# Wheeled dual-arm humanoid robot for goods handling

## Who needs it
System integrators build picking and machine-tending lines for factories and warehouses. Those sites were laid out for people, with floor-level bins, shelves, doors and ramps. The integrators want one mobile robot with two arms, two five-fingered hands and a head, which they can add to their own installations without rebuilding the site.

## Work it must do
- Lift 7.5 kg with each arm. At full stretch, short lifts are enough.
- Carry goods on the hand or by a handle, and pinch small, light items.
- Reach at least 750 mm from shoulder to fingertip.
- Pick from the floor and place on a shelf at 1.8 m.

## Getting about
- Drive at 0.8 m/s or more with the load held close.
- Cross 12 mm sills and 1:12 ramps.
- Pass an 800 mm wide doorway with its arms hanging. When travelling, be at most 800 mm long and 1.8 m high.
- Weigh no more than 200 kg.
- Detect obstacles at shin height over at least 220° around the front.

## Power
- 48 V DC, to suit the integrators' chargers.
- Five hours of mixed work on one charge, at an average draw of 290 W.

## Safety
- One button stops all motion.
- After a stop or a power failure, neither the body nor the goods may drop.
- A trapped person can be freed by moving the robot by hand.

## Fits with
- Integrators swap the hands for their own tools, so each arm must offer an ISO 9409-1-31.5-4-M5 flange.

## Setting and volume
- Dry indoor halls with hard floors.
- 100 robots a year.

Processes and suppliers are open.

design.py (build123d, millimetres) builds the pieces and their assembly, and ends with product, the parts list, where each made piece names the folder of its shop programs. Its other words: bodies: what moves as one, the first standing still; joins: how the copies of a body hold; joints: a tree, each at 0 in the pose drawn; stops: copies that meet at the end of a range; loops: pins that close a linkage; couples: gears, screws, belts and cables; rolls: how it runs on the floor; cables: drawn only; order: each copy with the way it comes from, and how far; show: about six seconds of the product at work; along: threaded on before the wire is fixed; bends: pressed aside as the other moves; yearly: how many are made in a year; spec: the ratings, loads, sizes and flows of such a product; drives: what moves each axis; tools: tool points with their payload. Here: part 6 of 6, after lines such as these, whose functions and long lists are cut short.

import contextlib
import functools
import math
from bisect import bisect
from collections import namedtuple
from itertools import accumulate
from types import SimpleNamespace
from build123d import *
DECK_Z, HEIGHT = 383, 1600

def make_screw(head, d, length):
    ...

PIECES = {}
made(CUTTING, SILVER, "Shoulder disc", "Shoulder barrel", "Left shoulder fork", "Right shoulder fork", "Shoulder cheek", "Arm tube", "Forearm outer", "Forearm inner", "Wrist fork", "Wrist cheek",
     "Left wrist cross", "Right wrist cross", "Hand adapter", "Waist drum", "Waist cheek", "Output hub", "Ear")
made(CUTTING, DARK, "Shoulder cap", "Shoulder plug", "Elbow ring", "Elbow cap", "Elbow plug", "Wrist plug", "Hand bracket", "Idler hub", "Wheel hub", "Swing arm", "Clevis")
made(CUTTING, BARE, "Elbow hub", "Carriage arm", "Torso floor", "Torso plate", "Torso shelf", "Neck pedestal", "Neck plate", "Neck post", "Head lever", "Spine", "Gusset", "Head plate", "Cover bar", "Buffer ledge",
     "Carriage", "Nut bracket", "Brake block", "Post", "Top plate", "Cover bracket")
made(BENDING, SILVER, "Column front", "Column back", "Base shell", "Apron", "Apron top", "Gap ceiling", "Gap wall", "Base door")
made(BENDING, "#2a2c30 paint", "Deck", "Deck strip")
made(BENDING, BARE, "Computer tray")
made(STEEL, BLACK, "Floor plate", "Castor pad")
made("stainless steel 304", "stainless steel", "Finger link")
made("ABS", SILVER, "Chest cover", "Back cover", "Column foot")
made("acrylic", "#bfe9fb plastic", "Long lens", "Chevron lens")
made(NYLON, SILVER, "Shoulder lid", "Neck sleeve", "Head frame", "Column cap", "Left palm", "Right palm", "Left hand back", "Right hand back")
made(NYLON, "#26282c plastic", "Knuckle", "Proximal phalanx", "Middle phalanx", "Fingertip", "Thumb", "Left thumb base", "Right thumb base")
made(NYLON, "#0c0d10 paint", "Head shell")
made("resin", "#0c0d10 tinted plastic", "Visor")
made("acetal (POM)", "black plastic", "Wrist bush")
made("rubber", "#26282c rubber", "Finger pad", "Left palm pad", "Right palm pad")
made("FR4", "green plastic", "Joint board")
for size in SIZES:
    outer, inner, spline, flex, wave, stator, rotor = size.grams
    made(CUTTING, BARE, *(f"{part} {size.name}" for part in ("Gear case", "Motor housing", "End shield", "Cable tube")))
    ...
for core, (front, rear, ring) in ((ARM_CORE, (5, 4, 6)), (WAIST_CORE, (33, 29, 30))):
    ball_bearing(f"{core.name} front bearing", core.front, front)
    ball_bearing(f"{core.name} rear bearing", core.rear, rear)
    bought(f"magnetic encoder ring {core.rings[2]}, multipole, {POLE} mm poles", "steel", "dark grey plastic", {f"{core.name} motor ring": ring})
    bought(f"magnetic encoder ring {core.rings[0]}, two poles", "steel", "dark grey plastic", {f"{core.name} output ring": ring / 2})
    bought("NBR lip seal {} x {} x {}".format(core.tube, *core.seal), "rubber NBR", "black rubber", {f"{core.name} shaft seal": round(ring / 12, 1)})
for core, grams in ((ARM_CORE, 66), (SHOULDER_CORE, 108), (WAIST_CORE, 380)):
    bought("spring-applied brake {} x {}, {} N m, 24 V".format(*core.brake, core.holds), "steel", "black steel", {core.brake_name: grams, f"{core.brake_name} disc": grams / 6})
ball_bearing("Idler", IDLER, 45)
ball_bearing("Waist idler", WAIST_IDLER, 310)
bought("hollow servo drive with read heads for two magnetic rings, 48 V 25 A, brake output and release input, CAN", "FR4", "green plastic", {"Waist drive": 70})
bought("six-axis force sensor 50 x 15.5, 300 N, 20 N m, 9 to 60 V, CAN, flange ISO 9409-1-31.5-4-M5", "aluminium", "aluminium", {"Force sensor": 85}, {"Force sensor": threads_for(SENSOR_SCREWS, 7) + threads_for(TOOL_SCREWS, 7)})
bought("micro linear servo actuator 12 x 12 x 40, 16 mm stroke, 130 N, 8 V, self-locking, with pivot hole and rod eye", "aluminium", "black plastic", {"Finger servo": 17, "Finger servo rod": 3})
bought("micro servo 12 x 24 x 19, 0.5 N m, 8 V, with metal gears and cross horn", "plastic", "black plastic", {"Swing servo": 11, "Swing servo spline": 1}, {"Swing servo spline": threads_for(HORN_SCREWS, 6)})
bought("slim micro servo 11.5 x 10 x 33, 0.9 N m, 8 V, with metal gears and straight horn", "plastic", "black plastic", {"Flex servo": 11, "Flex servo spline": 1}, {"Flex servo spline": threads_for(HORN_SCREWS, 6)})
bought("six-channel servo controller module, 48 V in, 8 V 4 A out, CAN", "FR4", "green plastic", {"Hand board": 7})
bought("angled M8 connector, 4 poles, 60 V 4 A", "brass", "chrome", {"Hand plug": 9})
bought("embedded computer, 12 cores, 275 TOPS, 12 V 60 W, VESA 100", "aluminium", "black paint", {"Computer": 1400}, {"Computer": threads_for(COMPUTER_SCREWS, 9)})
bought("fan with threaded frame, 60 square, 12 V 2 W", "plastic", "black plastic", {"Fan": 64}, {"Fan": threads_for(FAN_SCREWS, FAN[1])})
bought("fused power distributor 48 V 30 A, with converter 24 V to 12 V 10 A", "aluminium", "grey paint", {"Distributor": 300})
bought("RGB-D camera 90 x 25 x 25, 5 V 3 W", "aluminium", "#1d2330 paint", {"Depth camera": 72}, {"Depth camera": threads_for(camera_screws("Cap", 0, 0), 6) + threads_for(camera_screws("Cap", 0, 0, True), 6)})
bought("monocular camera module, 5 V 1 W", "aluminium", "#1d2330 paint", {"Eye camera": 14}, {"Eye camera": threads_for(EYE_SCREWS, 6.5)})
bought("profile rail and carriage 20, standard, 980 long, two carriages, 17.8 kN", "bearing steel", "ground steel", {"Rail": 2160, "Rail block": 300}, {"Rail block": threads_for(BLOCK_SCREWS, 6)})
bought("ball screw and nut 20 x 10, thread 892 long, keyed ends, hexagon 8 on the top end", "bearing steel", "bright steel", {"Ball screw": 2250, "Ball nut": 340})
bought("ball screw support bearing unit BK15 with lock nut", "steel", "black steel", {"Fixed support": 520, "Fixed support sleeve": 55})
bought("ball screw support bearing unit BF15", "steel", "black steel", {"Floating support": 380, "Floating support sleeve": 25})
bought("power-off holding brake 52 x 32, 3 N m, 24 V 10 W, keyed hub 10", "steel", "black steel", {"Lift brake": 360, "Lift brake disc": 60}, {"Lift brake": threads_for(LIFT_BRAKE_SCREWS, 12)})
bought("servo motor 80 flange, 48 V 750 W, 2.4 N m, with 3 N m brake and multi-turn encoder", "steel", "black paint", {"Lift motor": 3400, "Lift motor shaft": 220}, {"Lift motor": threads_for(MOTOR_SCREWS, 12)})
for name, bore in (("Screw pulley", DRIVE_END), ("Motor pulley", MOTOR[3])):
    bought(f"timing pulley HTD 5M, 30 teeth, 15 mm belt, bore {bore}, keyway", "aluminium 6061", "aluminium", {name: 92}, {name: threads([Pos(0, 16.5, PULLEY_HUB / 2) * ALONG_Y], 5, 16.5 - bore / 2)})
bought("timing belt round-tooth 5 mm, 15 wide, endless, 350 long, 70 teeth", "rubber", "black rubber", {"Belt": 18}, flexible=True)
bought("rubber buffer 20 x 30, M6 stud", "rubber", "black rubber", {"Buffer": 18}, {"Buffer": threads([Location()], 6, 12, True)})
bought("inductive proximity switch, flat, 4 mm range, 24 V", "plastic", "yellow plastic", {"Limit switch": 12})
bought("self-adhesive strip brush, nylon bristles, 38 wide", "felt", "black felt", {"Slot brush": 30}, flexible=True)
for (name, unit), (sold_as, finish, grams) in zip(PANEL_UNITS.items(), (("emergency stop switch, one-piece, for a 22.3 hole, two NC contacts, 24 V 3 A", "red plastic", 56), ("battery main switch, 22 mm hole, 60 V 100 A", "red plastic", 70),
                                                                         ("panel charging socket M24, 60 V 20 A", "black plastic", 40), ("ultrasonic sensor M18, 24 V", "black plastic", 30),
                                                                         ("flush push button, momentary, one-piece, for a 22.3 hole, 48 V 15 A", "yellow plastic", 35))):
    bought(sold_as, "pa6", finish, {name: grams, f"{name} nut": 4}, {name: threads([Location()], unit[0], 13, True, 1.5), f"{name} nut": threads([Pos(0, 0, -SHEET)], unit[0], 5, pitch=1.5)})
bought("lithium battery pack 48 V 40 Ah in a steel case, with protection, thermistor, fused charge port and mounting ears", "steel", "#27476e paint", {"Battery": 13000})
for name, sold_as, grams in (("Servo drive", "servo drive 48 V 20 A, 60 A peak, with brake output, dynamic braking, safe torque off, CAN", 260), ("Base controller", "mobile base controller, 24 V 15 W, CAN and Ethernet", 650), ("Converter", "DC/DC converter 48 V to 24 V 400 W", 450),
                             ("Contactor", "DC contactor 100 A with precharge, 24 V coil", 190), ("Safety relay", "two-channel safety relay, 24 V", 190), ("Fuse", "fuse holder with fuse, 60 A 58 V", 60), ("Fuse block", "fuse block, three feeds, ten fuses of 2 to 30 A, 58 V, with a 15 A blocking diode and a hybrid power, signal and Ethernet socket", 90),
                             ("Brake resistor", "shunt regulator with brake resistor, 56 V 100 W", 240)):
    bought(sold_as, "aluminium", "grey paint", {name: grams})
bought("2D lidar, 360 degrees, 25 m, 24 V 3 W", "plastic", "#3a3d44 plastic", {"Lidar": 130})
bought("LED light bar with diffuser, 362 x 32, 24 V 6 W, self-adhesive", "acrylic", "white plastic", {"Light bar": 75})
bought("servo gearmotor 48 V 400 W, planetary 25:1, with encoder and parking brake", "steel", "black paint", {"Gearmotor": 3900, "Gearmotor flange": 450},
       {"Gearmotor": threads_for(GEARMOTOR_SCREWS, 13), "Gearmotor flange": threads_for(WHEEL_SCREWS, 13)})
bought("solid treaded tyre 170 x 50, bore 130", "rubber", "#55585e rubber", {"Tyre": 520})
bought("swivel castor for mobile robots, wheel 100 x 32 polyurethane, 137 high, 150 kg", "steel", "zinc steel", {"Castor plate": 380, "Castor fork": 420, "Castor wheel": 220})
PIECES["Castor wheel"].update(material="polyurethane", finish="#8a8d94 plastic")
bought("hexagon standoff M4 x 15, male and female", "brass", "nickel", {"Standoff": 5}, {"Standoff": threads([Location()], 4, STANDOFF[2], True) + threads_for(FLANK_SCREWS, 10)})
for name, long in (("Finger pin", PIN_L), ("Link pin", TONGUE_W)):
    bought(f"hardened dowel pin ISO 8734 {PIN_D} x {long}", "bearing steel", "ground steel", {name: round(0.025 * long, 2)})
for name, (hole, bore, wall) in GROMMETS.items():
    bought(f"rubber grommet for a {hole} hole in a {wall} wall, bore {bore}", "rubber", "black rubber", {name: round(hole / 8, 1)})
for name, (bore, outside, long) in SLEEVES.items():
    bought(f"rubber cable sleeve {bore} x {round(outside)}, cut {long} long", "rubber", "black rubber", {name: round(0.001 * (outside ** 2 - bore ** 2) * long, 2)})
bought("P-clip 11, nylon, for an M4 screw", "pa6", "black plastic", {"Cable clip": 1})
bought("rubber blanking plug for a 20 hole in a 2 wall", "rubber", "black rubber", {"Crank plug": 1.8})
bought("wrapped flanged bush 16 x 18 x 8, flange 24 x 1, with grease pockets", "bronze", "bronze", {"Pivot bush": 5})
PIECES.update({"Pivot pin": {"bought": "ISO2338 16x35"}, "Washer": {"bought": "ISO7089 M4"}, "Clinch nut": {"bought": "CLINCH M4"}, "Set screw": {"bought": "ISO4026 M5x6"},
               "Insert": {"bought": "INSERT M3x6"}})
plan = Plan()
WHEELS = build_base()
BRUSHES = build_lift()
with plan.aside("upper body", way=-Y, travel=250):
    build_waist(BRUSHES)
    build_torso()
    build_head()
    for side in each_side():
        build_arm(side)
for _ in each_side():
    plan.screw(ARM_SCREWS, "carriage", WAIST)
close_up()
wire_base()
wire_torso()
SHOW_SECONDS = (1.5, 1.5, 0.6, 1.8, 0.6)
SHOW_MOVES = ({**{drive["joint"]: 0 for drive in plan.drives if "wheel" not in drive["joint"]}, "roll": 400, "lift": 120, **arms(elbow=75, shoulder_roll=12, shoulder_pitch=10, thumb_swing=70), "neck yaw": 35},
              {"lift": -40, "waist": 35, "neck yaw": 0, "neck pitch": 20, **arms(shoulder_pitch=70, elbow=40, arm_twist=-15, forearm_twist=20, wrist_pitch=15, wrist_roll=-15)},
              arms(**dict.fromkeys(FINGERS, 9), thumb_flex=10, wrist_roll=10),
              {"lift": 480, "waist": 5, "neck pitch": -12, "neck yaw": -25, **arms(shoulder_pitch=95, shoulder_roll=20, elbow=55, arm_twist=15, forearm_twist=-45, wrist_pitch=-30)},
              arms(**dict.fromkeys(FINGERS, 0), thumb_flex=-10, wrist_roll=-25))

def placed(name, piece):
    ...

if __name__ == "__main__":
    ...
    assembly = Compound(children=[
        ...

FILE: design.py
        *placed("Button screw M4x40", make_screw("Button", 4, 40)),  # Button screw M4x40
        *placed("Button screw M5x12", make_screw("Button", 5, 12)),  # Button screw M5x12
        *placed("Button screw M6x25", make_screw("Button", 6, 25)),  # Button screw M6x25
        *placed("Cap screw M2x6", make_screw("Cap", 2, 6)),  # Cap screw M2x6
        *placed("Cap screw M2x16", make_screw("Cap", 2, 16)),  # Cap screw M2x16
        *placed("Cap screw M2x20", make_screw("Cap", 2, 20)),  # Cap screw M2x20
        *placed("Cap screw M2.5x10", make_screw("Cap", 2.5, 10)),  # Cap screw M2.5x10
        *placed("Cap screw M2.5x12", make_screw("Cap", 2.5, 12)),  # Cap screw M2.5x12
        *placed("Cap screw M2.5x20", make_screw("Cap", 2.5, 20)),  # Cap screw M2.5x20
        *placed("Cap screw M3x8", make_screw("Cap", 3, 8)),  # Cap screw M3x8
        *placed("Cap screw M3x10", make_screw("Cap", 3, 10)),  # Cap screw M3x10
        *placed("Cap screw M3x12", make_screw("Cap", 3, 12)),  # Cap screw M3x12
        *placed("Cap screw M3x14", make_screw("Cap", 3, 14)),  # Cap screw M3x14
        *placed("Cap screw M3x16", make_screw("Cap", 3, 16)),  # Cap screw M3x16
        *placed("Cap screw M3x40", make_screw("Cap", 3, 40)),  # Cap screw M3x40
        *placed("Cap screw M4x10", make_screw("Cap", 4, 10)),  # Cap screw M4x10
        *placed("Cap screw M4x16", make_screw("Cap", 4, 16)),  # Cap screw M4x16
        *placed("Cap screw M4x20", make_screw("Cap", 4, 20)),  # Cap screw M4x20
        *placed("Cap screw M4x25", make_screw("Cap", 4, 25)),  # Cap screw M4x25
        *placed("Cap screw M4x45", make_screw("Cap", 4, 45)),  # Cap screw M4x45
        *placed("Cap screw M5x10", make_screw("Cap", 5, 10)),  # Cap screw M5x10
        *placed("Cap screw M5x12", make_screw("Cap", 5, 12)),  # Cap screw M5x12
        *placed("Cap screw M5x14", make_screw("Cap", 5, 14)),  # Cap screw M5x14
        *placed("Cap screw M5x16", make_screw("Cap", 5, 16)),  # Cap screw M5x16
        *placed("Cap screw M5x20", make_screw("Cap", 5, 20)),  # Cap screw M5x20
        *placed("Cap screw M5x22", make_screw("Cap", 5, 22)),  # Cap screw M5x22
        *placed("Cap screw M5x40", make_screw("Cap", 5, 40)),  # Cap screw M5x40
        *placed("Cap screw M6x20", make_screw("Cap", 6, 20)),  # Cap screw M6x20
        *placed("Cap screw M6x25", make_screw("Cap", 6, 25)),  # Cap screw M6x25
        *placed("Cap screw M6x65", make_screw("Cap", 6, 65)),  # Cap screw M6x65
        *placed("Cap screw M8x12", make_screw("Cap", 8, 12)),  # Cap screw M8x12
        *placed("Cap screw M8x20", make_screw("Cap", 8, 20)),  # Cap screw M8x20
        *placed("Cap screw M8x25", make_screw("Cap", 8, 25)),  # Cap screw M8x25
        *placed("Cap screw M8x30", make_screw("Cap", 8, 30)),  # Cap screw M8x30
        *placed("Cap screw M8x40", make_screw("Cap", 8, 40)),  # Cap screw M8x40
        *placed("Cap screw M8x50", make_screw("Cap", 8, 50)),  # Cap screw M8x50
        *placed("Cap screw M10x35", make_screw("Cap", 10, 35)),  # Cap screw M10x35
        *placed("Sunk screw M3x6", make_screw("Sunk", 3, 6)),  # Sunk screw M3x6
        *placed("Sunk screw M3x10", make_screw("Sunk", 3, 10)),  # Sunk screw M3x10
        *placed("Sunk screw M3x12", make_screw("Sunk", 3, 12)),  # Sunk screw M3x12
        *placed("Sunk screw M3x16", make_screw("Sunk", 3, 16)),  # Sunk screw M3x16
        *placed("Sunk screw M4x10", make_screw("Sunk", 4, 10)),  # Sunk screw M4x10
        *placed("Sunk screw M4x12", make_screw("Sunk", 4, 12)),  # Sunk screw M4x12
        *placed("Sunk screw M4x14", make_screw("Sunk", 4, 14)),  # Sunk screw M4x14
        *placed("Sunk screw M4x16", make_screw("Sunk", 4, 16)),  # Sunk screw M4x16
        *placed("Sunk screw M4x20", make_screw("Sunk", 4, 20)),  # Sunk screw M4x20
        *placed("Sunk screw M4x25", make_screw("Sunk", 4, 25)),  # Sunk screw M4x25
        *placed("Sunk screw M5x10", make_screw("Sunk", 5, 10)),  # Sunk screw M5x10
        *placed("Sunk screw M5x16", make_screw("Sunk", 5, 16)),  # Sunk screw M5x16
        *placed("Sunk screw M5x20", make_screw("Sunk", 5, 20)),  # Sunk screw M5x20
        *placed("Sunk screw M8x25", make_screw("Sunk", 8, 25)),  # Sunk screw M8x25
        *placed("Tapping screw 2.2x13", make_screw("Tapping", 2.2, 13)),  # Tapping screw 2.2x13
        *placed("Tapping screw 2.9x13", make_screw("Tapping", 2.9, 13)),  # Tapping screw 2.9x13
    ])

product = {
    "name": "Cyborg wheeled humanoid", "yearly": 100, "pieces": PIECES, "bodies": plan.bodies, "joins": plan.joins, "joints": plan.joints, "stops": plan.stops, "loops": plan.loops,
    "couples": plan.couples, "drives": plan.drives, "bends": plan.bends, "tools": plan.tools, "order": plan.order,
    "rolls": {"along": [0, -1, 0], "wheels": WHEELS},
    "cables": plan.cables,
    "show": [{"move": pose, "seconds": seconds} for pose, seconds in zip(accumulate(SHOW_MOVES, lambda last, move: last | move), SHOW_SECONDS)],
    "spec": {"size": [585, 710, HEIGHT], "grams": 170000, "volts": 48, "watts": 290, "run_hours": 5},
}
